Kick-off: remote-controlled tracked flail mower

A rental firm wants a machine for grass and brush on banks too steep for a tractor. Its customers are landscapers and road crews who are new to the machine and hard on it. It runs into branches, stumps and stones, and works in dust, clippings and rain. We plan 300 machines a year at a middle price.

What it must do:
- Cut 1,000 mm wide with a 7.9 kW diesel. Travel is electric at 48 V, 3 kW in all.
- Set the cut anywhere from 25 to 180 mm from the remote control, over the full range within 20 s.
- Travel at 4 km/h or more. Climb 15 degrees continuously, and go up and down 20 degree loading ramps. Work along the contour on banks of 40 degrees.
- Work a hire day on fuel alone, without mains charging.
- Obey its operator at 300 m. A lost signal must stop travel and shut off power to the flails.

Limits:
- The firm's trailers take 2,200 mm long, 1,350 mm wide and 1,200 mm high, at any setting of the cut.
- Mass up to 500 kg.

Abuse it must survive:
- 500 N sideways on its top from a branch.
- 500 N rearward on its front from brushwood.
- 250 N on any hand control, along its travel.
- A track stalled at full drive torque.

The depot must be able to change every flail with the rotor in place, using hand tools. The machine must pass the thrown-object test for flail mowers, and its flails must be able to stand still while the engine runs.

Processes and suppliers are open.

The designer's answer:

**What the bank and the hirer ask**

I plan for 450 kg and take rolling resistance in grass as a tenth of the weight.
- A 15 degree climb needs 4,415 N × (0.259 + 0.097) = 1,570 N. A 20 degree ramp needs 1,925 N.
- On a 40 degree contour, the machine tips about the lower track's centre line only if its centre of mass lies above half the track centres divided by tan 40.
- The rotor takes up to 7,900 W.

**1. Engine and head move together**

The obvious layout fixes the engine in the chassis and hangs the head on arms. With my pivot, the distance from crankshaft to countershaft would then run from 514 to 475 mm over the lift. No belt tolerates 39 mm. So head, engine and generator ride on one cradle, pivoted in the tub 960 mm behind the rotor, and every belt keeps its length. The price is a heavier lift and an engine that rises inside its cage.

**2. Power reaches the rotor at its end**

A belt straight from the crankshaft would land inside the cut and leave an uncut strip. Two B belts go instead to a countershaft, which crosses to the right side inside a guard tube. Two more drop from there to the rotor's end. Pulleys of 125 and 175 mm give 3,600 × 125/175 = 2,570 rpm. The rotor gets 29 N m at full power, and the tips run at π × 0.34 m × 2,570/60 = 46 m/s.

**3. Flails lose their drive while the engine charges**

A centrifugal clutch would engage whenever the engine runs fast enough to charge. I use a jockey wheel under the main belts, drawn up by a hand lever through a Bowden cable and a 355 N spring. If cable or spring breaks, the jockey drops and the flails lose their drive. I estimate that new belts carry 38 N m and belts stretched 2 % carry 21. The engine gives 21 to 25, so worn belts must be taken up. The engine slides 25 mm, the generator 20 mm each way and the countershaft 30 mm each way.

**4. Sixteen flails, changed in place**

Hammers 70 mm wide at 62 mm pitch overlap by 8 mm and cover exactly 1,000 mm. They swing, so they yield to stones. Each turns on a sleeve clamped between welded lugs by an M12 bolt. All the bolts draw out toward the middle, so the end ones clear the side plates.

**5. Lift from the remote**

A self-locking 10,000 N screw actuator pushes the cradle at a lever of 361 to 422 mm. I estimate the weight at 1,300 N m about the pivot, so it needs 1,300/0.361 = 3,600 N. It uses almost all of its 75 mm stroke. The rod's pin sits in a slot 20 mm long, so the head can ride 20 × 960/387 = 50 mm up on its skids. Near the top of the lift, heels on the arms end this float on the tub's floor; at the highest cut they are 2 mm clear of it.

**6. Tracks that climb**

| Axis | Needed | Available |
|---|---|---|
| Each track, 15° | 1,570/2 × 0.103 m = 81 N m | 4.8 × 25 × 0.8 = 96 N m |
| Each track, 20° ramp | 99 N m | 240 N m peak |
| Lift | 3,600 N (estimate) | 10,000 N |
| Rotor clutch, at the engine | 21 to 25 N m | 38 N m, belts new (estimate) |

A 20:1 reducer of the same efficiency would give 77 N m and fail the climb, so the worm reducer is 25:1. The 42CrMo4 axle has its own two 6206 bearings. A saddle passes the track's pull from their housing into the track frame. At stall, the 25 mm tail sees 16 × 240,000/(π × 25³) = 78 MPa in torsion, before the notch of its key seat.

**7. Flaps the hammers can't catch**

Rubber flaps 5 mm thick hang at front and rear. The front one hangs 110 mm below its steel edge, which is about 115 mm from the hammers' circle, so it cannot fold into them. The rear one has 70 mm of free rubber against 74.

**8. Electrics in a ventilated box**

Four 12 V, 20 Ah batteries make 48 V, and a fifth starts the engine. A 2 kW generator feeds travel. The aerial stands outside the steel box. A lost signal stops the motor controller and drops a relay, which opens the contactor and shuts off the fuel. A fan blows filtered air past batteries and motors. Looms cross to the cradle near its pivot, and the lid's leads lie in loops so that it lifts off connected.

**Making it at 300 a year**

- Chassis, cradle, hood and guards: laser-cut and folded S235, welded and powder coated. This needs no stamping dies. Arms and actuator lugs are S355.
- Cage and push bar: bent tube with coped cross tubes.
- Shafts, hubs and sleeves: turned. The pivot eyes are bored in line after welding.
- Track rollers: sand-cast ductile iron, 1,800 a year, turned only at rims, faces and seats.
- Hammers: investment-cast 42CrMo4, 4,800 a year, hardened.
- Pulleys: turned from cast-iron bar.
- Bought: engine, generator, gear motors, actuator, tracks, belts, bearings, batteries, control units and the two hardwood blocks for changing flails, which aren't drawn.

**Assembly and service**

1. Weld and coat the chassis; fit gear motors, axles, sprockets, rollers and idlers.
2. Fit the battery tray, the bulkhead's units and the actuator.
3. On the cradle, fit the rotor with its hammers, then skids, flaps, clutch, countershaft, engine, generator, belts and guards.
4. Lower the cradle in, bolt its pivots, pin the rod.
5. Lever on the tracks with the idlers slid back, then tension them.
6. Fit switches, batteries, lid, lever, cage and push bar.

A hatch in the hood shows the flails. The batteries lift out under the lid.

**Check against the brief**

- Cut 1,000 mm, 7.9 kW diesel, 48 V and 2 × 1.5 kW travel: met.
- Cut from 25 to 180 mm: met, 20 to 200. Full stroke takes 75/5 = 15 s of the 20 allowed. The height is set by eye.
- Speed: met, 120 rpm × 648 mm = 4.7 km/h against 4.
- 15 degrees and 20 degree ramps: met on torque; grip, and long climbs on the generator's power, to be tested. Nose down I set the limit at 25 degrees. Whether it stays clear of tipping forward there, with the head raised and the chain curtain's weight added, is to be worked out.
- 40 degree contour: missed. The tipping limit is a centre of mass at 500/tan 40° = 596 mm. At the highest cut the crankshaft is at 582 mm, and batteries, tracks and rotor lie lower. Grip and engine lubrication at that angle are unproven. The tracks need a sideways friction of tan 40° = 0.84, to be tested on grass. The engine must be one that its maker releases for 40 degrees; which one that is, and whether it fits the cradle, is to be worked out. Its air filter is dry, as sucked-in bath oil would run it with the fuel shut off.
- A day on fuel alone: to be tested. Level travel takes 441 N × 1.3 m/s/(0.8 × 0.85) = 840 W of the generator's 2 kW, with motors and controller taken as 85 % efficient. A long 15 degree climb at full speed draws on the batteries. It takes 1,570 × 1.3/(0.8 × 0.85) = 3,000 W, so I set the controller to hold its lasting draw to what the generator gives, which limits long climbs to about 2,000 × 0.8 × 0.85/1,570 = 0.87 m/s.
- 300 m range: to be tested; the receiver is rated for 500 m.
- Lost signal: to be tested. The rotor has no brake and runs down. The one to come on the countershaft won't help here, as it waits for the hand lever. The test must show how long the rotor turns on.
- Size: met. About 1,910 long at the lowest cut, 1,217 wide over the side guard's bolts, 1,036 high, where the trailers take 2,200, 1,350 and 1,200. The chain curtain brings the length to about 2,000: chains as long as the hood's front edge is high, 347 mm at the highest cut, must hang 347 + 170 = 517 mm ahead of the rotor's axis, 90 beyond the push bar.
- Mass under 500 kg: to be weighed. The budget was 400 kg; the parts add up to about 450, without the chain curtain, its carrier and the brake, which must fit in the other 50.
- Branch: a cage leg sees 125 N × 527 mm/1,346 mm³ = 49 MPa. The 3 mm ledge under it is softer; its stress is to be worked out, then tested. At the highest cut, the engine's top is only 18 mm below the cage's.
- Brushwood: met, at most 500 N × 1,072 mm/(4 × 912 mm³) = 147 MPa at the middle of the push bar's top, and about 170 in a leg that takes the whole load, against the 235 of S235.
- Hand controls: to be tested. The clutch lever's S355 rod holds, with 250 N × 110 mm/98 mm³ = 280 MPa, but its bracket's foot and the 3 mm ledge under it are softer and still need their sums. The stop button and the switches are unproven too.
- Stalled track: to be tested. In reverse the idler sees 4.7 kN. If its clamped axle slips, the tension post takes that 43 mm above the frame. Straight on the 4 mm frame top, the post would reach 215 MPa and the top would yield. So the post stands on a pad 10 mm thick, 160 long and 96 wide, whose edges lie 15 mm from the middle of the frame's side walls. The post then sees 4,700 N × 33 mm/939 mm³ = 165 MPa and the pad at most 4,700 × 43/1,600 = 126. The frame top carries up to 3 × 4,700 × 43/160² = 24 N/mm along each edge of the pad, which makes about 24 × 15 × 6/4² = 135 MPa. The tension rod lies 91 mm above the idler's axle, so the fork would also tip up and bend it; that stress, and what it adds to the post's, is to be worked out.
- Flails changed in place: met. The actuator alone must not hold the raised head meanwhile, so two hardwood blocks, 100 × 150 mm and 160 high, come with each machine. At the highest cut the skids are 172 mm above the floor: a block goes under each, and the head is lowered until the blocks carry it.
- Flails standing still with the engine running: missed. The slack belts may still drag, and no brake holds the rotor. A spring brake on the countershaft must close as the jockey drops, and open by hand for changing flails. Its torque is to be worked out, and so is a way to open it that takes no pull from the belts.
- Thrown objects: missed. At the highest cut the front flap's hem is 237 mm above the ground. That bares the hammers' lowest 37 mm: a chain curtain down to the ground must hang further ahead, beyond their reach, from a carrier that itself takes the brushwood's 500 N. The carrier is to be worked out, and so are the roof and sides that close the gap between hood and chains. Then comes the test.
- Middle price: not costed.
- Dust, clippings and rain: not shown. The fan's air is filtered and the relay board varnished, but the vents in the box's sides are open. A shield against driving rain is to be worked out.

**Open front, free rotor, tilted diesel**

The model that follows has neither the chain curtain with its carrier nor the countershaft's brake, and its diesel has no maker's release for 40 degrees. All three hold up its release.

design.py (build123d, millimetres) builds the pieces and their assembly, and ends with product, the parts list, where each made piece names the folder of its shop programs. Its other words: bodies: what moves as one, the first standing still; joins: how the copies of a body hold; joints: a tree, each at 0 in the pose drawn; stops: copies that meet at the end of a range; loops: pins that close a linkage; couples: gears, screws, belts and cables; rolls: how it runs on the floor; springs: their two ends; cables: drawn only; order: each copy with the way it comes from, and how far; show: about six seconds of the product at work; along: threaded on before the wire is fixed; yearly: how many are made in a year; spec: the ratings, loads, sizes and flows of such a product; drives: what moves each axis; tools: tool points with their payload. Part 1 of 5:

FILE: design.py
"""Radio-controlled tracked flail mower: 1,000 mm cut, 7.9 kW diesel, 48 V electric travel.

x runs to the rear, y to the machine's right. Head, engine and generator ride on one cradle that pivots in the tub.
Sizes of the chassis are (x, z) from the floor; those of the cradle are (x, z) from the rotor's axis, before it is tilted.
"""
import math
from functools import cache

from build123d import *


# ---- Chassis
TUB_HALF, TUB_T, TUB_FRONT, TUB_REAR, TUB_BOTTOM = 356, 4, -556, 608, 205
TUB_INSIDE, FLOOR = TUB_HALF - TUB_T, TUB_BOTTOM + TUB_T
FLOOR_WINDOWS = [(TUB_FRONT - 40, -380), (-190, 200)]  # clippings fall through
FLOOR_WINDOW_W, APRON_T = 630, 2
DRAINS = [(590, -325), (590, 325)]  # in the box's floor
LEDGE_TOP, LEDGE_T, LEDGE_OUT, LEDGE_FRONT = 486, 3, 470, -580
SPARE_HOLES, SPARE_Y = (338, 420), 430  # on the right they hold the lever's bracket
BOX_FRONT, BOX_T, REAR_T = 320, 2, 2
RIDGE, LID_SLOPE, LID_HALF = (467, 707), 15.5, 357
LID_SCREWS_Y, LID_SCREW_Z, LID_CATCH_Z = (-280, 280), 688, 654
LID_LUG = (30, 28, 6)
VENT, VENT_R, VENT_BLADES, VENT_EYE = (465, 600), 81, 8, 22
BEAM_X, BEAM, BEAM_VENTS = (-240, 250), (60, 60, 3), (-395, 395)  # the vents lie at the ends, away from the actuator's load
GUSSET_T, GUSSET_L = 4, 120
RIDGE_SLIT = (2.5, 14)
GLANDS = {"generator": (-20, 415), "engine": (85, 465), "actuator": (40, 465), "starter": (-180, 400), "ground": (-138, 400)}  # (y, z) in the bulkhead
GLAND, AERIAL = (20, 13, 25, 27, 26, 6), (225, 640)  # thread, bore, flats, height, its nut's flats and height; the aerial is outside the steel box
P_CLIPS = {8: 14, 12: 15}  # cable, and from its middle to the screw
FLOOR_CLIPS, BED_CLIPS = [(120, 338), (-120, 338)], [(870, -285), (605, -285)]

# ---- Running gear
TRACK_Y, TRACK_W, TRACK_LINKS = 500, 180, 36
TRACK_T, TRACK_CORD, LUG_H, HORN_H = 16, 9, 22, 22
TRACK_IN = TRACK_T + LUG_H
FRAME_HALF, FRAME_T, FRAME_BOTTOM, FRAME_FRONT, FRAME_REAR = 65, 4, 68, -438, 503
FRAME_IN = FRAME_HALF - FRAME_T
ROLLER_D, ROLLER_HALF, ROLLER_GAP, ROLLER_BARREL, ROLLER_SEAT = 120, 55, 37, 58, 30
ROLLER_X, ROLLER_Z = [-174 + 304 * k for k in range(3)], TRACK_IN + ROLLER_D / 2
IDLER_D, IDLER_T, IDLER_HUB_D, IDLER_PCD, IDLER_SEAT = 238, 12, 78, 102, 21
IDLER = (-391, TRACK_IN + IDLER_D / 2)
IDLER_SLOT_END, IDLER_ROOM, IDLER_SLEEVE_D = -320, -185, 38  # the idler slides back 55 to take the track off
FORK_Y, FORK_T, FORK_BACK, POST_X, POST_T, TENSION_Z = 41, 5, -60, 22, 8, 248
POST_PAD = (4, 164, 48, 10)  # front, rear, half its width, thickness: it ends just short of the apron
SPROCKET, SPROCKET_T, TEETH, ROOT_R, TIP_R = (468, 310), 12, 9, 94, 120
SPROCKET_PCD, SPROCKET_CLOCK, HUB_PILOT = 84, 27, 50
B6204, B6206 = (20, 47, 14, 28.6), (30, 62, 16, 40)  # bore, outside, width, inner ring's rim
SEAT_6204, SEAT_6206, SEAL = 46.98, 61.98, (40, 62, 7)  # the outer rings are pressed into N7 bores
AXLE_SEAT = 30.012  # m5 for the inner rings that turn; those on fixed axles slide on and are clamped
# The drive axle, measured outward from the tub's outer face
HOUSING_D, HOUSING_FLANGE, HOUSING_FLANGE_T, HOUSING_L, REDUCER_PCD = 76, 116, 10, 90, 95
AXLE_BEARINGS = (2, 64)
HUB_START, HUB_FACE = AXLE_BEARINGS[1] + B6206[2], TRACK_Y - SPROCKET_T / 2 - TUB_HALF
HUB_END = HUB_FACE + 6
SADDLE_T, SADDLE_X, SADDLE_BOLTS = 5, (318, 490), [(340 + 65 * k, 181) for k in range(3)]  # takes the track's pull from the housing into the frame
REDUCER_W, WORM_OFFSET, MOTOR_SIDE, OUTPUT_COLLAR = 112, 63, 106, 50  # size 63 worm reducer; its hollow shaft has a collar between its bearings
WORM_RATIO, MOTOR_NM, MOTOR_RPM, WORM_EFFICIENCY = 25, 4.8, 3000, 0.8

# ---- Cage
CAGE_D, CAGE_WALL, CAGE_BEND, CAGE_Y, CAGE_X = 36, 1.5, 90, 440, -126
CAGE_BASE, CAGE_CROWN, CAGE_KNEE, CAGE_TOP, CAGE_TIES = 311, 264, 660, 1018, 170
FOOT_T, FOOT_BOLT = 5, 70
COPE_SHORT = 0.3  # a coped end stops this share of the hoop's diameter short of its centre line

# ---- Cradle and head
ROTOR_AT, TILT = (-842, 247), 4
CUT_LOW, CUT_HIGH, CUT_WIDTH = 20, 200, 1000
PIVOT, PIVOT_EYE, PIVOT_BUSH = (960, 10), (304, 340, 45), (25, 32, 20, 39, 3.5)
PIVOT_PAD_T, PIVOT_SHIM = 6, (16.5, 30, 2)  # shims are picked to leave 0.5 of play, whatever the weldments' widths
PIVOT_BOLT = 16  # tightened to 170 N m, it presses its sleeve with 190 MPa
HEEL, HEEL_R = (1080, -86), 10  # meets the tub's floor over the rear beam before a floating head lifts the engine into the cage
SIDE_Y, SIDE_T, SIDE_R, SHAFT_SLOT = 512, 5, 252, 50
SIDE_OUT = SIDE_Y + SIDE_T
TAB_SLOTS = [((-2, 230), 0), ((226, -11), 90)]  # the welding jig holds the side plates by them
HOOD_T, HOOD_LIP, HOOD_TOP, HOOD_BACK, HOOD_STEP = 3, -285, 240, 236, 110
HOOD_BROW, VISOR = (-135, 181), (-222, 85)
HOOD_CROWN, HOOD_FOOT, RIB_T, RIB_CLEAR = (-55, 100), 187, 4, 15
HATCH_HALF, HATCH_X, HATCH_RIM, HATCH_H, HATCH_T = 445, (-51, 95), 21, 18, 1.5
CLINCH_NUT = (8.7, 0.9, 11, 4)  # M6: shank, its depth, body, its height
HATCH_SCREWS = [(x, y) for x in (HATCH_X[0] + 10, HATCH_X[1] - 10) for y in (-390, -105, 105, 390)]
# Each flap bends over a steel edge, and is shorter than the way from that edge to the hammers
FLAP_T, FLAP_FRONT_Z, FLAP_REAR_Z, STRIP = 5, -22, -35, (25, 3)
FRONT_EDGE, FRONT_HEM, REAR_EDGE, REAR_HEM, FLAP_CORNER = -40, -150, -95, -165, (70, 45)
FLAP_SCREWS_Y = [-480 + 240 * k for k in range(5)]
ARM_Y, ARM_T = 319, 5
CROSS_X, CROSS_Z, CROSS_BOX = 300, 125, (60, 3)
BED_X, BED_TOP, BED_T, BED_DEPTH, BED_RIBS = (570, 930), 70, 4, 85, (-139, 60)  # stiff enough to ring above the engine's 60 Hz
DECK_X, DECK_Y, DECK_TOP, DECK_T = (368, 586), (-345, 80), 205, 4
STAND_Y, ENGINE_SLIDE, GENERATOR_SLIDE, COUNTER_SLIDE = 210, (-5, 20), 20, 30  # to fit and take up the belts
JACK_X, JACK_OUT, JACK_L, JACK_LUG = (15, -30), 10, 80, (24, 22, 8)  # a screw under each bearing lifts the countershaft in its slots
SHAFT_TUBE, TUBE_FLANGE_T, TUBE_START, KEY_HOLE = (85, 1.5), 3, 244, 7  # encloses the countershaft and the inner bearing's collar
SKID_T, SKID_W, SKID_BEND = 5, 70, 150
SKID_LINE = [(-284, 89), (-280, 35, SKID_BEND), (-210, -76, 2 * SKID_BEND), (-85, -152, 2 * SKID_BEND), (42, -213, SKID_BEND), (237, -118)]  # all of it lies outside the hammers' circle
SKID_BOLTS = [(-200, -5), (-106, -97), (140, -94)]
SLOT_PLATE_T = 4
PUSH_AT, PUSH_LEAN, PUSH_D, PUSH_WALL, PUSH_BEND = (-183, 118), 25, 30, 1.5, 65
PUSH_START, PUSH_TOP, PUSH_RAILS, RAIL_D, PUSH_PLATE_T = -25, 402, (114, 260), 25, 4
PUSH_Y, PUSH_BOLTS = SIDE_OUT + PUSH_PLATE_T + PUSH_D / 2, [(42, -10), (42, 38)]

# ---- Rotor
ROTOR_TUBE, ROTOR_HALF, DISC_D, DISC_T, STUB_D, STUB_START = (102, 4), 494, 130, 6, 40, 416
FLAILS, FLAIL_R, TIP_CIRCLE, HAMMER_W, HAMMER_EYE, LUG_T = 16, 85, 340, 70, 30, 8
FLAIL_PITCH = (CUT_WIDTH - HAMMER_W) / (FLAILS - 1)
SLEEVE_D, SLEEVE_L = 17, HAMMER_EYE + 1
LUG_GAP = SLEEVE_L + 0.3  # room for the lugs' powder coat
INNER_DISC, PLUG_WELD, PLUG_ANGLES = STUB_START + 8, 8, (67.5, 247.5)
# Flange units: side, hub, bolt square, bolt hole, flange, height, bearing's middle, bore, seat, inner ring, its short end, outer ring, rim, grub screws
UCF207 = (117, 90, 92, 14, 16, 34, 19, 35, 72, 42.9, 17.5, 20, 46.1, 8)
UCF206 = (108, 80, 83, 12, 14, 31, 18, 30, 62, 38.1, 15.9, 19, 39.7, 6)
GRUB_L = 6
JOURNAL_Y = SIDE_OUT + SLOT_PLATE_T + UCF207[6] - UCF207[10]
ROTOR_FLOAT = 4  # the left shoulder stands clear of its bearing, whose grub screws are set last

# ---- Belt drive: B section
CRANK, GENERATOR, JOCKEY = (734, 255), (480, 263), (484, 188)
SIDE_CENTRES, SIDE_ANGLE = 384, 52
BELT_DATUM, BELT_H, BELT_ABOVE, BELT_FLANK, GROOVE_DEPTH, GROOVE_PITCH = 14, 11, 4.2, 17, 15, 19  # ISO 4183 grooves of 34 degrees, to which a bent belt closes
BELT_W = BELT_DATUM + 2 * BELT_ABOVE * math.tan(math.radians(BELT_FLANK))
SMALL_PULLEY, LARGE_PULLEY, TWIN_W, PULLEY_HUB, GENERATOR_HUB = 125, 175, 44, 26, 18
TWIN_GROOVES = [(TWIN_W - GROOVE_PITCH) / 2, (TWIN_W + GROOVE_PITCH) / 2]
ENGINE_PULLEY_Y, MAIN_PULLEY_Y, SIDE_PULLEY_Y, ENGINE_HUB = 88, 125, 567, 44
PULLEY_BORE, SEAT_L, END_WASHER = 25, 24, (40, 5)
KEY_W, KEY_H, KEY_DEPTH, GENERATOR_KEY, SHORT_KEY, LONG_KEY, HUB_KEY, REDUCER_KEY = 8, 7, 4, 14, 20, 32, 40, 50  # DIN 6885 A
GUARD_T, GUARD_Y, GUARD_FRONT_R, GUARD_REAR_R = 1.5, (105, 198.5), 132, 115
GUARD_STEP_X, GUARD_SLOT = 400, 70  # from there back the band covers the generator's belt too
GUARD_BOLTS = [(335, 345), (810, 255)]
SIDE_GUARD_R, SIDE_GUARD_L, SIDE_GUARD_Y, SIDE_GUARD_POSTS = 96, 408, (523, 618), (130, 260)
COVER_R, COVER_RISE, COVER_Y, COVER_RIM, COVER_BASE_T = 82, 33, (-316, 60), 22, 2
COVER_SCREWS = [(0, -331), *((s * 93, y) for s in (-1, 1) for y in (-300, 40))]
GENERATOR_FEET, GENERATOR_FOOT_T = [(s * 40, y) for s in (-1, 1) for y in (-135, 35)], 20
MAGNET_ROTOR = (50, 25, 70)  # inside the generator: across, from its drive face, long
ENGINE_FEET, ENGINE_FOOT_T = [(s * 135, y) for s in (-1, 1) for y in (-115, 40)], 20
CLEANER = (-24, -295)
SILENCER, SILENCER_R, SILENCER_Y = (156, 270), 84, (-130, 185)

# ---- Clutch
# The lever pulls a rocker, and a spring from the rocker lifts the jockey into the belts, which carry 38 N m new and 21 N m when 2 % longer.
# With the lever forward, or wire or spring broken, the jockey drops by its weight and leaves them 19 slack.
CLUTCH, CLUTCH_Y, CLUTCH_T, CLUTCH_EAR, CLUTCH_HUB, CLUTCH_THROW = (650, 100), 180, 6, (60, 70), (32, 177, 209), 22  # the ear: radius, angle
ROCKER, ROCKER_R, HOOK_ANGLE, WIRE_ANGLE, ROCKER_THROW = (800, 182), 75, -68, -57, 55
TOE_X, TOE_R, ANCHOR_X, ANCHOR_Z = 595, 8, 890, 114
JOCKEY_D, JOCKEY_W, JOCKEY_RIM, JOCKEY_WEB, JOCKEY_HUB, JOCKEY_SEAT, JOCKEY_WASHER_T = 165, 48, 6, (10, 15), 68, 3, 3
JOCKEY_PIN, JOCKEY_SHIFT = (27, 14), 5  # shoulder and pilot; the bearings lie toward the arm, so that the end bolt clears the generator's pulley
KEEPER_D, KEEPER_L, KEEPER_GAP, KEEPER_ANGLES = 14, 85, 4, (-90, 82)  # two pins make the slack belts back out of the engine's pulley
SPRING_D, SPRING_WIRE, SPRING_COILS, SPRING_FREE, TONGUE_W = 24, 3.5, 23, 118, 14  # it pulls 355 N
HOOK_HOLE, HOOK_SEAT = 6, 0.7  # a hook bears on its hole's edge, so far from the hole's centre
LEVER, LEVER_ANGLE, LEVER_THROW, LEVER_STOP = (400, 578), 43, 105, 45
LEVER_PULL, OVER_CENTRE, WIRE_OUT, STOP_AHEAD, STOP_TILT = 90, 10, 12, 168, 10  # engaged, the cable's post is past dead centre, and the spring holds the lever on its stop
LEVER_Y, LEVER_T, BRACKET_T, LEVER_ARM, LEVER_ROD, GRIP = 385, 8, 4, 135, (105, 235), (165, 245)
FRICTION_D, FRICTION_T, PRESSURE_WASHER, POST_SLEEVE = 64, 2, (10.5, 30, 2.5), (8.4, 12, 14)
DISC_SPRING, DISC_TRAVEL = (20, 10.2, 0.5, 1.15), 0.45  # 250 N keep the lever from rattling; it takes 70 N to pull
ADJUSTER_L, ADJUSTER_OUT = 35, 16  # the Bowden cable is set to 2 of free play with the lever forward
SENSOR_R, SENSOR_L, SENSOR_GAP = 75, 60, 2  # senses the lever when it is forward

# ---- Lift actuator
ACTUATOR_FOOT, ACTUATOR_HEAD, ACTUATOR_SHUT, ACTUATOR_STROKE = (-322, 238), (325, 213), 300, 75
ACTUATOR_N, ACTUATOR_SPEED, ACTUATOR_ARM = 10000, 5, (ACTUATOR_HEAD[0] - PIVOT[0], ACTUATOR_HEAD[1] - PIVOT[1])
TAB_T, TAB_GAP, FLOAT = 8, 33, (20, -53)  # the rod's pin lies at the end of a slot of this length and direction: the head can ride 50 up on its skids
SHOULDER_SCREW = (12, 50, 18, 9, 10, 16, 3.5)  # shoulder, its length, head, its height, thread, its length, its neck

# ---- Electrics
BATTERY, BATTERY_X, BATTERY_PITCH, TRAY_T, CLAMP_Y = (181, 77, 167), 490, 77.4, 2, 198  # they lift out under the lid
SHUNT_Z, SHUNT_BOLT_Y, SHUNT_EAR_T = 450, 58, 4
BREAKER, POWER_SWITCH, STOP_BUTTON = (-30, 558), (55, 590), (560, 545)  # the stop button is on the right side
ISOLATOR, DISPLAY_DOWN = (414, 10), 78
FAN_AT, FAN, FAN_PITCH, FAN_BORE, FAN_HUB, FAN_FLANGE = (0, 300), (120, 38), 105, 115.6, 54, 5  # blows filtered air over the batteries and out past the motors
BOARD, BOARD_AT, BOARD_LIFT = (170, 110, 1.6), (95, 572), 10
BOARD_HOLES = [(sx * (BOARD[0] / 2 - 5), sy * (BOARD[1] / 2 - 5)) for sx in (-1, 1) for sy in (-1, 1)] + [(-8 * sy, sy * (BOARD[1] / 2 - 5)) for sy in (-1, 1)]
BOARD_PLUGS = {"supply": (-66, -47), "actuator": (-12, -47), "engine": (42, -47), "stop": (72, 14), "contactor": (76, -39), "receiver": (8, 47), "switch": (-58, 47), "fan": (-30, 47), "sensor": (72, 30)}
# Units on the bulkhead: middle (y, z), size, distance between their two screws, sockets on their faces
CONTROLLER = ((-125, 595), (200, 150, 62), 170, {"left": (-80, -20), "right": (80, 50), "plus": (60, -55), "minus": (15, -55), "pulses": (80, 15)})
REGULATOR = ((175, 440), (110, 90, 42), 80, {"generator": (-40, -25), "plus": (40, -25), "minus": (-40, 25), "shunt": (0, 25), "probe": (40, 25)})
CONTACTOR = ((-70, 478), (70, 48, 66), 50, {"in": (22, -8), "out": (-22, -8), "coil": (0, 13)})
RECEIVER = ((110, 662), (80, 52, 26), 60, {"board": (0, -12), "controller": (-25, 5), "aerial": (28, 5)})
FUSE = ((-175, 470), (60, 32, 30), 44, {"in": (-18, 0), "out": (18, 0)})
SOCKET, TERMINAL_X, TERMINAL_H = (16, 8), 70, 6


# ================================================================ Drawing aids
def polar(r, angle, about=(0, 0)):
    return (about[0] + r * math.cos(math.radians(angle)), about[1] + r * math.sin(math.radians(angle)))


def bearing_of(a, b):
    """The direction from a to b, in degrees."""
    return math.degrees(math.atan2(b[1] - a[1], b[0] - a[0]))


def turned(points, angle, about=(0, 0)):
    """Points turned about the origin, then moved to about."""
    return [polar(math.hypot(*p), bearing_of((0, 0), p) + angle, about) for p in points]


def circle_of(count, r, start=0, about=(0, 0)):
    return [polar(r, start + 360 * k / count, about) for k in range(count)]


def run(points, closed=True):
    """Lines through (x, y) or (x, y, corner radius)."""
    corners = []
    for k, p in enumerate(points):
        here = Vector(*p[:2])
        if len(p) == 2:
            corners.append([here])
            continue
        a, b = ((Vector(*points[i % len(points)][:2]) - here).normalized() for i in (k - 1, k + 1))
        half = math.radians(a.get_angle(b)) / 2
        reach = p[2] / math.tan(half)
        corners.append([here + a * reach, here + (a + b).normalized() * (p[2] / math.sin(half) - p[2]), here + b * reach])
    edges = []
    for k, corner in enumerate(corners):
        if len(corner) == 3:
            edges.append(Edge.make_three_point_arc(*corner))
        following = corners[(k + 1) % len(corners)][0]
        if (closed or k + 1 < len(corners)) and (following - corner[-1]).length > 1e-5:
            edges.append(Edge.make_line(corner[-1], following))
    return Wire(edges)


def outline(points):
    face = Face(run(points))
    return face if face.normal_at().Z > 0 else -face


def sheet_faces(points, t):
    """Both faces of a sheet that follows (x, y, inside radius) and lies to the left of that line."""
    near, far = [], []
    for k, p in enumerate(points):
        before = bearing_of(points[k - 1], p) if k else bearing_of(p, points[1])
        after = bearing_of(p, points[k + 1]) if k + 1 < len(points) else before
        turn = (after - before + 180) % 360 - 180
        q = polar(t / math.cos(math.radians(turn / 2)), before + turn / 2 + 90, p)
        near.append((*p[:2], p[2] + t * (turn > 0)) if len(p) == 3 else p)
        far.append((*q, p[2] + t * (turn < 0)) if len(p) == 3 else q)
    return near, far


def bent(points, t):
    near, far = sheet_faces(points, t)
    return outline(near + far[::-1])


def wrap(wheels):
    """For a band that runs anticlockwise round (x, y, r): the angles at which it meets and leaves each wheel. A negative r is a wheel on its back."""
    leave = [bearing_of(a, b) - math.degrees(math.acos((a[2] - b[2]) / math.dist(a[:2], b[:2]))) for a, b in zip(wheels, wheels[1:] + wheels[:1])]
    return [(leave[k - 1], leave[k - 1] + math.copysign((math.copysign(1, w[2]) * (leave[k] - leave[k - 1])) % 360, w[2])) for k, w in enumerate(wheels)]


def band(wheels, out=0):
    """The closed line of that band, so much further out."""
    angles, edges = wrap(wheels), []
    for k, (w, (on, off)) in enumerate(zip(wheels, angles)):
        following = wheels[(k + 1) % len(wheels)]
        edges.append(Edge.make_three_point_arc(*(polar(w[2] + out, a, w) for a in (on, (on + off) / 2, off))))
        edges.append(Edge.make_line(polar(w[2] + out, off, w), polar(following[2] + out, off, following)))
    return Wire(edges)


def holes(points, d):
    """Round holes in the sketch that is open."""
    with Locations(*points):
        Circle(d / 2, mode=Mode.SUBTRACT)


def window(x0, x1, y0, y1, r):
    return outline([(x0, y0, r), (x1, y0, r), (x1, y1, r), (x0, y1, r)])


def side(y):
    """The upright plane at y, with (x, z) as its coordinates."""
    return Plane(origin=(0, y, 0), x_dir=(1, 0, 0), z_dir=(0, -1, 0))


def half_section(profile):
    """(r, z) points as a face to revolve about z."""
    return Plane.XZ * outline(profile)


def ring_profile(bore, d, z0, z1, c=0.5):
    return [(bore / 2, z0), (d / 2 - c, z0), (d / 2, z0 + c), (d / 2, z1 - c), (d / 2 - c, z1), (bore / 2, z1)]


def mirrored(half):
    """A half section that is symmetric about z = 0, from its upper half."""
    return [(r, -z, *radius) for r, z, *radius in half[::-1]] + half


def key_seat(d, z, length):
    """Room for a parallel key on the +x side of a shaft."""
    with BuildPart() as seat:
        with BuildSketch(Plane.YZ.offset(d / 2 - KEY_DEPTH)):
            with Locations((0, z)):
                SlotOverall(length, KEY_W, rotation=90)
        extrude(amount=KEY_H)
    return seat.part


def keyway(bore, z0, z1):
    return Solid.make_box(bore / 2 + 3.3, KEY_W, z1 - z0, Plane((0, -KEY_W / 2, z0)))


RIGHT = (0, 1, 0)
ON_BASE = (Align.CENTER, Align.CENTER, Align.MIN)
COUNTER = polar(SIDE_CENTRES, SIDE_ANGLE)
HOOD_SLOPE = bearing_of((HOOD_FOOT, HOOD_STEP), (HOOD_CROWN[1], HOOD_TOP))
TRACK_WHEELS = [(*IDLER, IDLER_D / 2), (ROLLER_X[-1], ROLLER_Z, ROLLER_D / 2), (*SPROCKET, ROOT_R)]
MAIN_WHEELS = [(*COUNTER, LARGE_PULLEY / 2), (*JOCKEY, -JOCKEY_D / 2 - BELT_ABOVE), (*CRANK, SMALL_PULLEY / 2)]
ROTOR_BOLTS = circle_of(4, UCF207[2] / math.sqrt(2), 45)
COUNTER_BOLTS = circle_of(4, UCF206[2] / math.sqrt(2), 45, COUNTER)
REDUCER_BOLTS = circle_of(4, REDUCER_PCD / 2, 45)
SPROCKET_BOLTS = circle_of(4, SPROCKET_PCD / 2, SPROCKET_CLOCK)
IDLER_BOLTS = circle_of(4, IDLER_PCD / 2, 45)
GUARD_POSTS = [polar(r, SIDE_ANGLE) for r in SIDE_GUARD_POSTS]
KEEPERS = [polar(SMALL_PULLEY / 2 + BELT_ABOVE + KEEPER_GAP + KEEPER_D / 2, angle, CRANK) for angle in KEEPER_ANGLES]
CAGE_LEGS = [CAGE_X - CAGE_BASE, CAGE_X + CAGE_BASE]
SHUNT_BOLTS = [(s * SHUNT_BOLT_Y, SHUNT_Z) for s in (-1, 1)]
UNIT_SCREWS = [(y + s * apart / 2, z) for (y, z), _, apart, _ in (CONTROLLER, REGULATOR, CONTACTOR, RECEIVER, FUSE) for s in (-1, 1)]
BOARD_POSTS = [(BOARD_AT[0] + x, BOARD_AT[1] + y) for x, y in BOARD_HOLES]
FAN_HOLES = circle_of(4, FAN_PITCH / math.sqrt(2), 45)
SENSOR = polar(SENSOR_R, LEVER_ANGLE + LEVER_THROW, LEVER)
TUB_PIVOT = turned([PIVOT], TILT, ROTOR_AT)[0]


def lid_height(x):
    """The lid's underside behind the ridge."""
    return RIDGE[1] - (x - RIDGE[0]) * math.tan(math.radians(LID_SLOPE))


ON_SLOPE = Pos(RIDGE[0], 0, RIDGE[1]) * Rot(0, LID_SLOPE, 0) * Pos(DISPLAY_DOWN, 0, 0)


# ================================================================ Chassis
def make_tub():
    top = LEDGE_TOP - LEDGE_T
    with BuildPart() as tub:
        with BuildSketch(Plane.YZ.offset(TUB_FRONT)):
            add(bent([(-TUB_HALF, top), (-TUB_HALF, TUB_BOTTOM, 5), (TUB_HALF, TUB_BOTTOM, 5), (TUB_HALF, top)], TUB_T))
        extrude(amount=TUB_REAR - TUB_FRONT)
        with BuildSketch(Plane.XZ):
            with Locations(SPROCKET):
                Circle(HOUSING_D / 2 + 0.25)
                with Locations(*REDUCER_BOLTS):
                    Circle(4.5)
            with Locations(TUB_PIVOT):
                Circle(PIVOT_BOLT / 2 + 0.5)
        extrude(amount=TUB_HALF, both=True, mode=Mode.SUBTRACT)
        with BuildSketch(Plane.XY.offset(TUB_BOTTOM)):
            for x0, x1 in FLOOR_WINDOWS:
                add(window(x0, x1, -FLOOR_WINDOW_W / 2, FLOOR_WINDOW_W / 2, 30))
            with Locations((BATTERY_X, -CLAMP_Y), (BATTERY_X, CLAMP_Y), *DRAINS):
                Circle(4.5)
            with Locations(*[(x, y - P_CLIPS[8]) for x, y in FLOOR_CLIPS]):
                Circle(3.3)
        extrude(amount=TUB_T, mode=Mode.SUBTRACT)
    return tub.part


def make_ledge():
    with BuildPart() as ledge:
        with BuildSketch():
            add(outline([(LEDGE_FRONT + 10, TUB_INSIDE, 10), (TUB_REAR, TUB_INSIDE), (TUB_REAR, LEDGE_OUT, 45), (LEDGE_FRONT, LEDGE_OUT, 22)]))
            holes([(x - FOOT_BOLT, CAGE_Y) for x in CAGE_LEGS] + [(x, SPARE_Y) for x in SPARE_HOLES], 13)
        extrude(amount=LEDGE_T)
    return ledge.part


def make_rear_plate():
    top = lid_height(TUB_REAR + REAR_T)
    with BuildPart() as plate:
        with BuildSketch():
            add(outline([(-TUB_HALF, TUB_BOTTOM, 6), (TUB_HALF, TUB_BOTTOM, 6), (TUB_HALF, top), (-TUB_HALF, top)]))
            holes(SHUNT_BOLTS, 9)
            holes([(0, LID_CATCH_Z)], 6.6)
            holes([POWER_SWITCH], 22.3)
            with Locations(BREAKER):
                RectangleRounded(37, 67, 1.5, mode=Mode.SUBTRACT)
                holes([(0, -42), (0, 42)], 4.5)
        extrude(amount=REAR_T)
    return plate.part


def make_bulkhead():
    right = [(TUB_INSIDE, FLOOR, 5), (TUB_INSIDE, LEDGE_TOP), (TUB_HALF - BOX_T, LEDGE_TOP), (TUB_HALF - BOX_T, RIDGE[1] - 2)]
    with BuildPart() as wall:
        with BuildSketch():
            add(outline(right + [(-p[0], *p[1:]) for p in right[::-1]]))
            holes(GLANDS.values(), GLAND[0] + 0.3)
            holes([AERIAL], 12.5)
            holes(UNIT_SCREWS, 4.5)
            holes(BOARD_POSTS, 3.4)
            with Locations(FAN_AT):
                Circle(FAN_BORE / 2, mode=Mode.SUBTRACT)
                holes(FAN_HOLES, 4.5)
            holes([(y, LID_SCREW_Z) for y in LID_SCREWS_Y], 7)
        extrude(amount=BOX_T)
    return wall.part


def box_side(more_holes):
    root, tip = polar(17, 48), polar(VENT_R, 0)
    with BuildSketch() as blade:
        with BuildLine():
            ThreePointArc(root, polar(52, 21), tip)
            Line(tip, polar(VENT_R + 1, 1.5))
            ThreePointArc(polar(VENT_R + 1, 1.5), polar(57, 29), polar(18, 56))
            Line(polar(18, 56), root)
        make_face()
    with BuildPart() as wall:
        with BuildSketch():
            add(outline([(BOX_FRONT, LEDGE_TOP), (TUB_REAR, LEDGE_TOP), (TUB_REAR, lid_height(TUB_REAR)), RIDGE, (BOX_FRONT, RIDGE[1], 3)]))
            with Locations(RIDGE):
                SlotOverall(2 * RIDGE_SLIT[1], RIDGE_SLIT[0], rotation=90, mode=Mode.SUBTRACT)
            with Locations(VENT):
                Circle(VENT_EYE / 2, mode=Mode.SUBTRACT)
                with PolarLocations(0, VENT_BLADES, start_angle=25):
                    add(blade.sketch, mode=Mode.SUBTRACT)
            for at, d in more_holes:
                holes([at], d)
        extrude(amount=BOX_T)
    return wall.part


def make_left_box_side():
    return box_side([])


def make_right_box_side():
    return box_side([(STOP_BUTTON, 22.3), (SENSOR, 12.5)])


def make_lid():
    rear = TUB_REAR + REAR_T + 1
    with BuildPart() as lid:
        with BuildSketch(Plane.XZ):
            add(bent([(BOX_FRONT, LID_SCREW_Z - 12), (BOX_FRONT, RIDGE[1], 2), (*RIDGE, 2), (rear, lid_height(rear))], BOX_T))
        extrude(amount=LID_HALF, both=True)
        with BuildSketch(Plane.YZ.offset(BOX_FRONT)):
            with Locations(*[(y, LID_SCREW_Z) for y in LID_SCREWS_Y]):
                Circle(3.3)
        extrude(amount=-BOX_T, mode=Mode.SUBTRACT)
        with BuildSketch(Plane.XY.offset(RIDGE[1])):
            with Locations(ISOLATOR):
                Circle(18)
                with Locations((0, -27), (0, 27)):
                    Circle(2.25)
        extrude(amount=BOX_T, mode=Mode.SUBTRACT)
        with BuildSketch(Plane(ON_SLOPE)):
            RectangleRounded(31, 47, 1)
            with Locations((0, -31), (0, 31)):
                Circle(2.25)
        extrude(amount=BOX_T, mode=Mode.SUBTRACT)
    return lid.part


def make_lid_lug():
    with BuildPart() as lug:
        with BuildSketch():
            RectangleRounded(*LID_LUG[:2], 2)
            holes([(0, 0)], 6)
        extrude(amount=LID_LUG[2])
    return lug.part


def box_tube(w, h, wall, half, vents=(0,)):
    with BuildPart() as tube:
        with BuildSketch(Plane.XZ):
            RectangleRounded(w, h, 2 * wall)
            RectangleRounded(w - 2 * wall, h - 2 * wall, wall, mode=Mode.SUBTRACT)
        extrude(amount=half, both=True)
        with Locations(*[(0, y, -h / 2) for y in vents]):
            Cylinder(3, 4 * wall, mode=Mode.SUBTRACT)  # vent and drain
    return tube.part


def make_cross_beam():
    return box_tube(*BEAM, TRACK_Y - FRAME_HALF, BEAM_VENTS)


def make_frame_gusset():
    wall, top, low = TRACK_Y - FRAME_HALF, TUB_BOTTOM - 8, FRAME_BOTTOM + 4
    with BuildPart() as gusset:  # lapped on a beam's side, it takes the track's side load from the foot of the frame's wall
        with BuildSketch():
            add(outline([(wall, low), (wall, top), (wall - GUSSET_L, top, 4), (wall - GUSSET_L, TUB_BOTTOM - BEAM[1] + 4, 4), (wall - 12, low, 4)]))
        extrude(amount=GUSSET_T)
    return gusset.part


def track_frame(inward):
    top = TUB_BOTTOM
    with BuildPart() as frame:
        with BuildSketch(Plane.YZ.offset(FRAME_FRONT)):
            add(bent([(FRAME_HALF, FRAME_BOTTOM), (FRAME_HALF, top, 5), (-FRAME_HALF, top, 5), (-FRAME_HALF, FRAME_BOTTOM)], FRAME_T))
        extrude(amount=FRAME_REAR - FRAME_FRONT)
        with BuildSketch(Plane.XZ):
            add(outline([(FRAME_FRONT, FRAME_BOTTOM, 38), (FRAME_REAR - 41, FRAME_BOTTOM, 14), (FRAME_REAR, top - 10), (FRAME_REAR, top + 5), (FRAME_FRONT, top + 5)]))
            holes([(x, ROLLER_Z) for x in ROLLER_X], 13)
            with Locations(((FRAME_FRONT + IDLER_SLOT_END) / 2, IDLER[1])):
                SlotCenterToCenter(IDLER_SLOT_END - FRAME_FRONT, 21, mode=Mode.SUBTRACT)
        extrude(amount=FRAME_HALF, both=True, mode=Mode.INTERSECT)
        with BuildSketch(Plane.XY.offset(top)):  # room for the idler with its fork, and for the sprocket
            add(window(FRAME_FRONT - 20, IDLER_ROOM, -FORK_Y - FORK_T - 1, FORK_Y + FORK_T + 1, 5))
            add(window(SPROCKET[0] - 80, FRAME_REAR + 20, -FORK_Y - FORK_T - 1, FORK_Y + FORK_T + 1, 10))
        extrude(amount=-FRAME_T, mode=Mode.SUBTRACT)
        with BuildSketch(Plane.XZ):  # wide, so that the saddle can be set against the housing
            with Locations(*SADDLE_BOLTS):
                Circle(6)
        extrude(amount=FRAME_HALF, dir=(0, inward, 0), mode=Mode.SUBTRACT)
    return frame.part


def make_left_track_frame():
    return track_frame(1)


def make_right_track_frame():
    return track_frame(-1)


def make_apron():
    inner, outer, notch, step = TUB_HALF - 2, TRACK_Y - FORK_Y - FORK_T - 3, TRACK_Y - FRAME_HALF - SADDLE_T - 2, SADDLE_X[0] - 5
    with BuildPart() as apron:  # closes the gap between tub and track frame
        with BuildSketch():
            add(outline([(*p, 3) for p in ((FRAME_FRONT, inner), (FRAME_REAR, inner), (FRAME_REAR, notch), (step, notch), (step, outer), (FRAME_FRONT, outer))]))
        extrude(amount=APRON_T)
    return apron.part


def make_post_pad():
    front, rear, half, t = POST_PAD
    with BuildPart() as pad:  # carries the post's load out toward the frame's side walls
        with BuildSketch():
            add(window(front, rear, -half, half, 6))
        extrude(amount=t)
    return pad.part


def make_tension_post():
    foot = TUB_BOTTOM + POST_PAD[3]
    with BuildPart() as post:
        with BuildSketch():
            add(outline([(-44, foot), (44, foot), (16, TENSION_Z + 22, 8), (-16, TENSION_Z + 22, 8)]))
            holes([(0, TENSION_Z)], 13)
        extrude(amount=POST_T)
    return post.part


def make_pivot_pad():
    with BuildPart() as pad:
        with BuildSketch():
            Circle(45)
            holes([(0, 0)], PIVOT_BOLT + 0.5)
        extrude(amount=PIVOT_PAD_T)
    return pad.part


def make_actuator_foot():
    (x, z), heel = ACTUATOR_FOOT, BEAM_X[0] + BEAM[0] / 2 + 12  # it stands right across the front cross beam
    with BuildPart() as tab:
        with BuildSketch():
            add(Face(band([(x - 28, FLOOR + 3, 3), (heel - 3, FLOOR + 3, 3), (x, z, 18)])))
            holes([ACTUATOR_FOOT], SHOULDER_SCREW[0] + 0.5)
        extrude(amount=TAB_T)
    return tab.part


# ================================================================ Running gear
def revolved(profile):
    with BuildPart() as piece:
        revolve(half_section(profile), Axis.Z)
    return piece.part


ROLLER_WAIST = [(ROLLER_BARREL / 2, ROLLER_GAP - 5, 6), (ROLLER_D / 2, ROLLER_GAP)]  # left as cast


def roller_profile():
    r, seat, face = ROLLER_D / 2, SEAT_6204 / 2, ROLLER_SEAT + B6204[2] + 1
    outside = mirrored([*ROLLER_WAIST, (r, ROLLER_HALF - 1), (r - 1, ROLLER_HALF)])
    inside = mirrored([(seat - 3, ROLLER_SEAT), (seat, ROLLER_SEAT), (seat, face - 0.5), (seat + 0.5, face), (seat + 10, face), (r - 6, ROLLER_HALF)])
    return outside + inside[::-1]


def make_roller():
    with BuildPart() as roller:  # two dished flanges straddle the track's horns
        revolve(half_section(roller_profile()), Axis.Z)
    return roller.part


def fixed_axle(d, seat, thread, depth):
    """An axle between the frame's walls, with a shoulder for each bearing and a thread in each end."""
    with BuildPart() as axle:
        revolve(half_section([(0, -FRAME_IN), *mirrored([(d / 2 + 2.5, seat), (d / 2, seat), (d / 2, FRAME_IN - 1), (d / 2 - 1, FRAME_IN)]), (0, FRAME_IN)]), Axis.Z)
        with Locations(Pos(0, 0, FRAME_IN), Pos(0, 0, -FRAME_IN) * Rot(180, 0, 0)):
            Hole(thread / 2, depth)
    return axle.part


ROLLER_TAP, IDLER_TAP, END_TAP = (12, 28), (20, 40), (10, 26)  # thread, depth of its hole


def make_roller_axle():
    return fixed_axle(B6204[0], ROLLER_SEAT, *ROLLER_TAP)


def make_idler_axle():
    return fixed_axle(B6206[0], IDLER_SEAT, *IDLER_TAP)


def sleeve(bore, d, length):
    with BuildPart() as ring:
        Cylinder(d / 2, length, align=ON_BASE)
        chamfer(ring.edges().filter_by(GeomType.CIRCLE), 0.5)
        Cylinder(bore / 2, length, align=ON_BASE, mode=Mode.SUBTRACT)
    return ring.part


def make_roller_spacer():
    return sleeve(B6204[0] + 0.2, 28, FRAME_IN - ROLLER_SEAT - B6204[2])


def make_idler_spacer():
    return sleeve(B6206[0] + 0.2, IDLER_SLEEVE_D, FRAME_IN - IDLER_SEAT - B6206[2])


def make_idler_wheel():
    with BuildPart() as wheel:
        with BuildSketch():
            Circle(IDLER_D / 2)
            holes([(0, 0)], IDLER_HUB_D + 0.4)
            holes(IDLER_BOLTS, 11)
            holes(circle_of(10, 84), 38)
        extrude(amount=IDLER_T)
    return wheel.part


def make_idler_hub():
    r, seat, end, flange, face = IDLER_HUB_D / 2, SEAT_6206 / 2, IDLER_SEAT + B6206[2] + 1, IDLER_PCD / 2 + 11, -IDLER_T / 2
    bore = mirrored([(seat - 3, IDLER_SEAT), (seat, IDLER_SEAT), (seat, end - 0.5), (seat + 0.5, end)])
    with BuildPart() as hub:
        revolve(half_section([(r - 1, -end), (r, 1 - end), (r, face - 10), (flange, face - 10), (flange, face), (r, face), (r, end - 1), (r - 1, end), *bore[::-1]]), Axis.Z)
        with Locations(*IDLER_BOLTS):
            Hole(5, end)
    return hub.part


def make_fork_leg():
    (x, z), gap, back = IDLER, IDLER_SLEEVE_D + 0.4, FORK_BACK - POST_T
    with BuildPart() as leg:
        with BuildSketch():
            add(outline([(back, TUB_BOTTOM), (back, TUB_BOTTOM + 36), (x + 130, TUB_BOTTOM + 36, 40), (x + 10, z + 31, 20), (x - 10, z + 31, 3), (x - 10, z - 31, 3), (x + 35, z - 31, 20), (x + 150, TUB_BOTTOM, 10)]))
            with Locations((x - 15.2, z)):
                SlotCenterToCenter(30, gap, mode=Mode.SUBTRACT)
        extrude(amount=FORK_T)
    return leg.part


def make_fork_back():
    half = FORK_Y + FORK_T
    with BuildPart() as back:
        with BuildSketch():
            add(outline([(-half, TUB_BOTTOM), (half, TUB_BOTTOM), (half, TENSION_Z + 20, 12), (-half, TENSION_Z + 20, 12)]))
            holes([(0, TENSION_Z)], 13)
        extrude(amount=POST_T)
    return back.part


def make_sprocket():
    flank = math.sqrt(ROOT_R**2 - 16**2)
    with BuildPart() as sprocket:
        with BuildSketch():
            Circle(ROOT_R)
            with PolarLocations(0, TEETH, start_angle=180):
                add(outline([(flank - 5, -16), (flank, -16), (TIP_R, -8, 5), (TIP_R, 8, 5), (flank, 16), (flank - 5, 16)]))
            with PolarLocations(0, 5, start_angle=185):
                SlotArc(Edge.make_three_point_arc(polar(70, -14), (70, 0), polar(70, 14)), 21, mode=Mode.SUBTRACT)
            holes([(0, 0)], HUB_PILOT + 0.4)
            holes(SPROCKET_BOLTS, 13)
        extrude(amount=SPROCKET_T)
    return sprocket.part


def make_axle_housing():
    r, seat, flange, start = HOUSING_D / 2, SEAT_6206 / 2, HOUSING_FLANGE / 2, 0.5 - TUB_T
    inner, outer = AXLE_BEARINGS[0] + B6206[2], AXLE_BEARINGS[1]
    outside = [(r - 0.5, start), (r, start + 0.5), (r, 0), (flange, 0), (flange, HOUSING_FLANGE_T), (r, HOUSING_FLANGE_T), (r, HOUSING_L - 1), (r - 1, HOUSING_L)]
    bore = [(seat + 1, HOUSING_L), (seat, HOUSING_L - 1), (seat, outer), (seat - 3, outer), (seat - 3, inner), (seat, inner), (seat, start + 1), (seat + 1, start)]
    with BuildPart() as housing:
        revolve(half_section(outside + bore), Axis.Z)
        with Locations(*REDUCER_BOLTS):
            Hole(4.5, HOUSING_L)
    return housing.part


AXLE_TAIL, AXLE_END, AXLE_PIN, AXLE_KEYS = 2 - TUB_T - REDUCER_W, HUB_END + 29, HUB_END + 22, (-50, HUB_START + 36)


def make_drive_axle():
    tail, d, collar = PULLEY_BORE / 2, B6206[0] / 2, AXLE_BEARINGS[0]
    with BuildPart() as axle:  # its own bearings locate it; the tail floats in the reducer
        revolve(half_section([(0, AXLE_TAIL), (tail - 1, AXLE_TAIL), (tail, AXLE_TAIL + 1), (tail, 1 - TUB_T), (d + 3, 1 - TUB_T), (d + 3, collar), (AXLE_SEAT / 2, collar), (AXLE_SEAT / 2, HUB_START - 1), (d, HUB_START),
                              (d, HUB_END - 3), (d - 1, HUB_END - 2), (10, HUB_END - 2), (10, AXLE_END - 1.5), (8.5, AXLE_END), (0, AXLE_END)]), Axis.Z)
        add(key_seat(PULLEY_BORE, AXLE_KEYS[0], REDUCER_KEY), mode=Mode.SUBTRACT)
        add(key_seat(B6206[0], AXLE_KEYS[1], HUB_KEY), mode=Mode.SUBTRACT)
        with Locations(Pos(0, 0, AXLE_PIN) * Rot(0, 90, 0)):
            Cylinder(2, 30, mode=Mode.SUBTRACT)
    return axle.part


def make_axle_saddle():
    (x, z), (front, rear), low = SPROCKET, SADDLE_X, SADDLE_BOLTS[0][1] - 17
    with BuildPart() as saddle:  # both runs of the track pull the housing into this quarter
        with BuildSketch():
            add(outline([(x, z), (x - 66, z, 10), (front, TUB_BOTTOM - 5, 10), (front, low, 8), (rear, low, 8), (rear, z - 80, 10), (x, z - 58, 10)]))
            with Locations(SPROCKET):
                Circle(HOUSING_D / 2 + 0.1, mode=Mode.SUBTRACT)
                SlotCenterPoint(polar(HOUSING_D / 2, 225), REDUCER_BOLTS[2], 14, mode=Mode.SUBTRACT)  # lets the key reach a housing bolt
            holes(SADDLE_BOLTS, 11)
        extrude(amount=SADDLE_T)
    return saddle.part


def make_axle_spacer():
    return sleeve(B6206[0] + 0.2, IDLER_SLEEVE_D, AXLE_BEARINGS[1] - AXLE_BEARINGS[0] - B6206[2])


def make_sprocket_hub():
    bore, pilot, flange = B6206[0] / 2, HUB_PILOT / 2, SPROCKET_PCD / 2 + 13
    with BuildPart() as hub:  # the seal runs on its neck; the keyway is filled with sealant
        revolve(half_section([(bore + 0.5, HUB_START), (19, HUB_START), (20, HUB_START + 1), (20, HUB_START + 14), (pilot, HUB_START + 14), (pilot, HUB_FACE - 12), (flange, HUB_FACE - 12), (flange, HUB_FACE),
                              (pilot, HUB_FACE), (pilot, HUB_END - 1), (pilot - 1, HUB_END), (bore, HUB_END), (bore, HUB_START + 0.5)]), Axis.Z)
        add(keyway(B6206[0], HUB_START, HUB_END), mode=Mode.SUBTRACT)
        with Locations(*[(*p, HUB_FACE) for p in SPROCKET_BOLTS]):
            Hole(6, 12)
    return hub.part


# ================================================================ Cage and push bar
CAGE_PATH = [(-CAGE_BASE, LEDGE_TOP + FOOT_T), (-CAGE_BASE, CAGE_KNEE, CAGE_BEND), (-CAGE_CROWN, CAGE_TOP, CAGE_BEND), (CAGE_CROWN, CAGE_TOP, CAGE_BEND), (CAGE_BASE, CAGE_KNEE, CAGE_BEND), (CAGE_BASE, LEDGE_TOP + FOOT_T)]
PUSH_PATH = [(-PUSH_Y, PUSH_START), (-PUSH_Y, PUSH_TOP, PUSH_BEND), (PUSH_Y, PUSH_TOP, PUSH_BEND), (PUSH_Y, PUSH_START)]


def hoop(path, d, wall):
    with BuildPart() as tube:
        with BuildSketch(Plane(origin=(*path[0], 0), z_dir=(0, 1, 0))):
            Circle(d / 2)
            Circle(d / 2 - wall, mode=Mode.SUBTRACT)
        sweep(path=run(path, closed=False))
    return tube.part


def coped_tube(d, wall, half, hoop_d):
    """A straight tube along x between two hoops that run along z."""
    with BuildPart() as tube:
        with BuildSketch(Plane.YZ):
            Circle(d / 2)
            Circle(d / 2 - wall, mode=Mode.SUBTRACT)
        extrude(amount=half - COPE_SHORT * hoop_d, both=True)
        with Locations((-half, 0), (half, 0)):
            Cylinder(hoop_d / 2 + 0.1, 2 * d, mode=Mode.SUBTRACT)
        with Locations(Rot(90, 0, 0)):
            Cylinder(2, d, align=ON_BASE, mode=Mode.SUBTRACT)  # vent
    return tube.part


def make_cage_hoop():
    return hoop(CAGE_PATH, CAGE_D, CAGE_WALL)


def make_cage_tie():
    return coped_tube(CAGE_D, CAGE_WALL, CAGE_Y, CAGE_D)


def make_cage_foot():
    with BuildPart() as foot:
        with BuildSketch():
            add(window(-FOOT_BOLT - 25, 36, -28, 28, 4))
            holes([(-FOOT_BOLT, 0)], 13)
            holes([(0, 0)], 8)  # vents the hoop
        extrude(amount=FOOT_T)
    return foot.part


def make_push_hoop():
    return hoop(PUSH_PATH, PUSH_D, PUSH_WALL)


def make_push_rail():
    return coped_tube(RAIL_D, PUSH_WALL, PUSH_Y, PUSH_D)


def make_push_plate():
    with BuildPart() as plate:
        with BuildSketch():
            add(outline([(-14, PUSH_START, 3), (58, PUSH_START, 6), (58, 54, 10), (-14, 78, 3)]))
            holes(PUSH_BOLTS, 9)
        extrude(amount=PUSH_PLATE_T)
    return plate.part


# ================================================================ Head
def countershaft_seat():
    """Upright slots for a UCF206."""
    for places, width in (([COUNTER], UCF206[7] + 6), (COUNTER_BOLTS, 11)):
        with Locations(*places):
            SlotCenterToCenter(2 * COUNTER_SLIDE, width, rotation=90, mode=Mode.SUBTRACT)

def side_plate(driven):
    lower = [(-SIDE_R, 0, 40), (-195, -70, 40), (-45, -160, 10), (60, -165, 30), (150, -122, 30), (HOOD_BACK + 4, -56, 6), (HOOD_BACK + 4, 64), (282, 64, 3), (283, 106), (299, 112, 3)]
    r, top = SIDE_GUARD_R, HOOD_TOP + 3
    ear = [(*p, r) for p in turned([(SIDE_GUARD_L + r, -r), (SIDE_GUARD_L + r, r)], SIDE_ANGLE)]  # carries the countershaft and closes the side guard's back
    slope = math.tan(math.radians(SIDE_ANGLE))
    ear = [(299, ear[0][1] - (ear[0][0] - 299) * slope, 10), *ear, (ear[1][0] - (ear[1][1] - top) / slope, top, 20)]
    rear = ear if driven else [(299, 194, 3), (234, 194), (232, 204, 3), (174, top, 10)]
    with BuildPart() as plate:
        with BuildSketch():
            add(outline(lower + rear + [(-155, top, 135), (-SIDE_R, 70, 60)]))
            with Locations((0, -100)):
                SlotCenterToCenter(200, SHAFT_SLOT, rotation=90, mode=Mode.SUBTRACT)  # the rotor comes up through it
            holes(ROTOR_BOLTS, 13)
            holes(SKID_BOLTS, 11)
            holes(turned(PUSH_BOLTS, PUSH_LEAN, PUSH_AT), 9)
            for at, angle in TAB_SLOTS:
                with Locations(at):
                    SlotOverall(22, SIDE_T, rotation=angle, mode=Mode.SUBTRACT)
            if driven:
                countershaft_seat()
                holes(GUARD_POSTS, 9)
            else:
                holes([(-50, 147), (198, 195)], 7)
        extrude(amount=SIDE_T)
    return plate.part


def make_left_side_plate():
    return side_plate(False)


def make_right_side_plate():
    return side_plate(True)


def make_hood():
    line = [(HOOD_FOOT, HOOD_STEP), (HOOD_CROWN[1], HOOD_TOP, 3), (HOOD_CROWN[0], HOOD_TOP, 3), (*HOOD_BROW, 3), (*VISOR, 3), (HOOD_LIP, VISOR[1], 3), (HOOD_LIP, FRONT_EDGE)]
    with BuildPart() as hood:
        with BuildSketch(Plane.XZ):
            add(bent(line, HOOD_T))
        extrude(amount=SIDE_Y, both=True)
        with BuildSketch(Plane.XY.offset(HOOD_TOP)):  # the flails are inspected through it
            add(window(HATCH_X[0] + 30, HATCH_X[1] - 30, 30 - HATCH_HALF, HATCH_HALF - 30, 15))
            with Locations(*HATCH_SCREWS):
                Circle(CLINCH_NUT[0] / 2)
        extrude(amount=-HOOD_T, mode=Mode.SUBTRACT)
        with BuildSketch(Plane.YZ.offset(HOOD_LIP)):
            with Locations(*[(y, FLAP_FRONT_Z) for y in FLAP_SCREWS_Y]):
                Circle(3.3)
        extrude(amount=HOOD_T, mode=Mode.SUBTRACT)
    return hood.part


def make_hood_back():
    with BuildPart() as back:
        with BuildSketch(Plane.XZ):
            add(bent([(HOOD_BACK, FLAP_REAR_Z - 15), (HOOD_BACK, HOOD_STEP, 3), (HOOD_FOOT, HOOD_STEP)], HOOD_T))
        extrude(amount=SIDE_Y, both=True)
        with BuildSketch(Plane.YZ.offset(HOOD_BACK)):
            with Locations(*[(y, FLAP_REAR_Z) for y in FLAP_SCREWS_Y]):
                Circle(3.3)
        extrude(amount=-HOOD_T, mode=Mode.SUBTRACT)
    return back.part


def make_hood_rib():
    back, top, end, low = HOOD_BACK - HOOD_T, HOOD_TOP - HOOD_T, HATCH_X[1] - 22, FLAP_REAR_Z + 20
    knee, crown = ((HOOD_FOOT + (z - HOOD_STEP) / math.tan(math.radians(HOOD_SLOPE)) - HOOD_T / math.sin(math.radians(HOOD_SLOPE)), z) for z in (HOOD_STEP - HOOD_T, top))
    with BuildPart() as rib:  # inside the hood, in line with a cradle arm
        with BuildSketch():
            add(outline([(back, low), (back, HOOD_STEP - HOOD_T, 4), knee, (*crown, 4), (end, top), (end, low)]))
            Circle(TIP_CIRCLE / 2 + RIB_CLEAR, mode=Mode.SUBTRACT)
        extrude(amount=RIB_T)
    return rib.part


def make_hatch_frame():
    inset = HATCH_RIM + 6
    with BuildPart() as frame:
        with BuildSketch():
            add(window(*HATCH_X, -HATCH_HALF, HATCH_HALF, 3))
            add(window(HATCH_X[0] + inset, HATCH_X[1] - inset, inset - HATCH_HALF, HATCH_HALF - inset, 5), mode=Mode.SUBTRACT)
            holes(HATCH_SCREWS, 7)
        extrude(amount=COVER_BASE_T)
    return frame.part


HATCH_LINE = [(HATCH_X[1] - HATCH_RIM, 0), (HATCH_X[1] - HATCH_RIM, HATCH_H, HATCH_T), (HATCH_X[0] + HATCH_RIM, HATCH_H, HATCH_T), (HATCH_X[0] + HATCH_RIM, 0)]


def make_hatch_top():
    with BuildPart() as top:
        with BuildSketch(Plane.XZ):
            add(bent(HATCH_LINE, HATCH_T))
        extrude(amount=HATCH_HALF - HATCH_RIM - HATCH_T, both=True)
    return top.part


def make_hatch_end():
    with BuildPart() as end:
        with BuildSketch():
            add(outline(sheet_faces(HATCH_LINE, HATCH_T)[0]))
        extrude(amount=HATCH_T)
    return end.part


def flap(screws_z, hem):
    half, top, (wide, high) = SIDE_Y - 4, screws_z + STRIP[0] / 2, FLAP_CORNER
    with BuildPart() as rubber:  # its corners are cut back from the skids
        with BuildSketch():
            add(outline([(s * y, z, 5) for s in (-1, 1) for y, z in [(half - wide, hem), (half, hem + high), (half, top)][::s]]))
            holes([(y, screws_z) for y in FLAP_SCREWS_Y], 7)
        extrude(amount=FLAP_T)
    return rubber.part


def make_front_flap():
    return flap(FLAP_FRONT_Z, FRONT_HEM)


def make_rear_flap():
    return flap(FLAP_REAR_Z, REAR_HEM)


def clamp_strip(below):
    with BuildPart() as strip:
        with BuildSketch():
            add(window(-CUT_WIDTH / 2, CUT_WIDTH / 2, -below, STRIP[0] / 2, 3))
            holes([(y, 0) for y in FLAP_SCREWS_Y], 6.6)
        extrude(amount=STRIP[1])
    return strip.part


def make_flap_strip():
    return clamp_strip(STRIP[0] / 2)


def make_flap_backing():
    return clamp_strip(FLAP_REAR_Z - REAR_EDGE)


def make_slot_plate():
    half = UCF207[0] / 2
    with BuildPart() as plate:
        with BuildSketch():
            add(outline([(-half, -140, 5), (-20, -165, 5), (half, -165, 5), (half, half + 4, 4), (-half, half + 4, 4)]))
            holes([(0, 0)], SHAFT_SLOT)
            holes(ROTOR_BOLTS, 13)
        extrude(amount=SLOT_PLATE_T)
    return plate.part
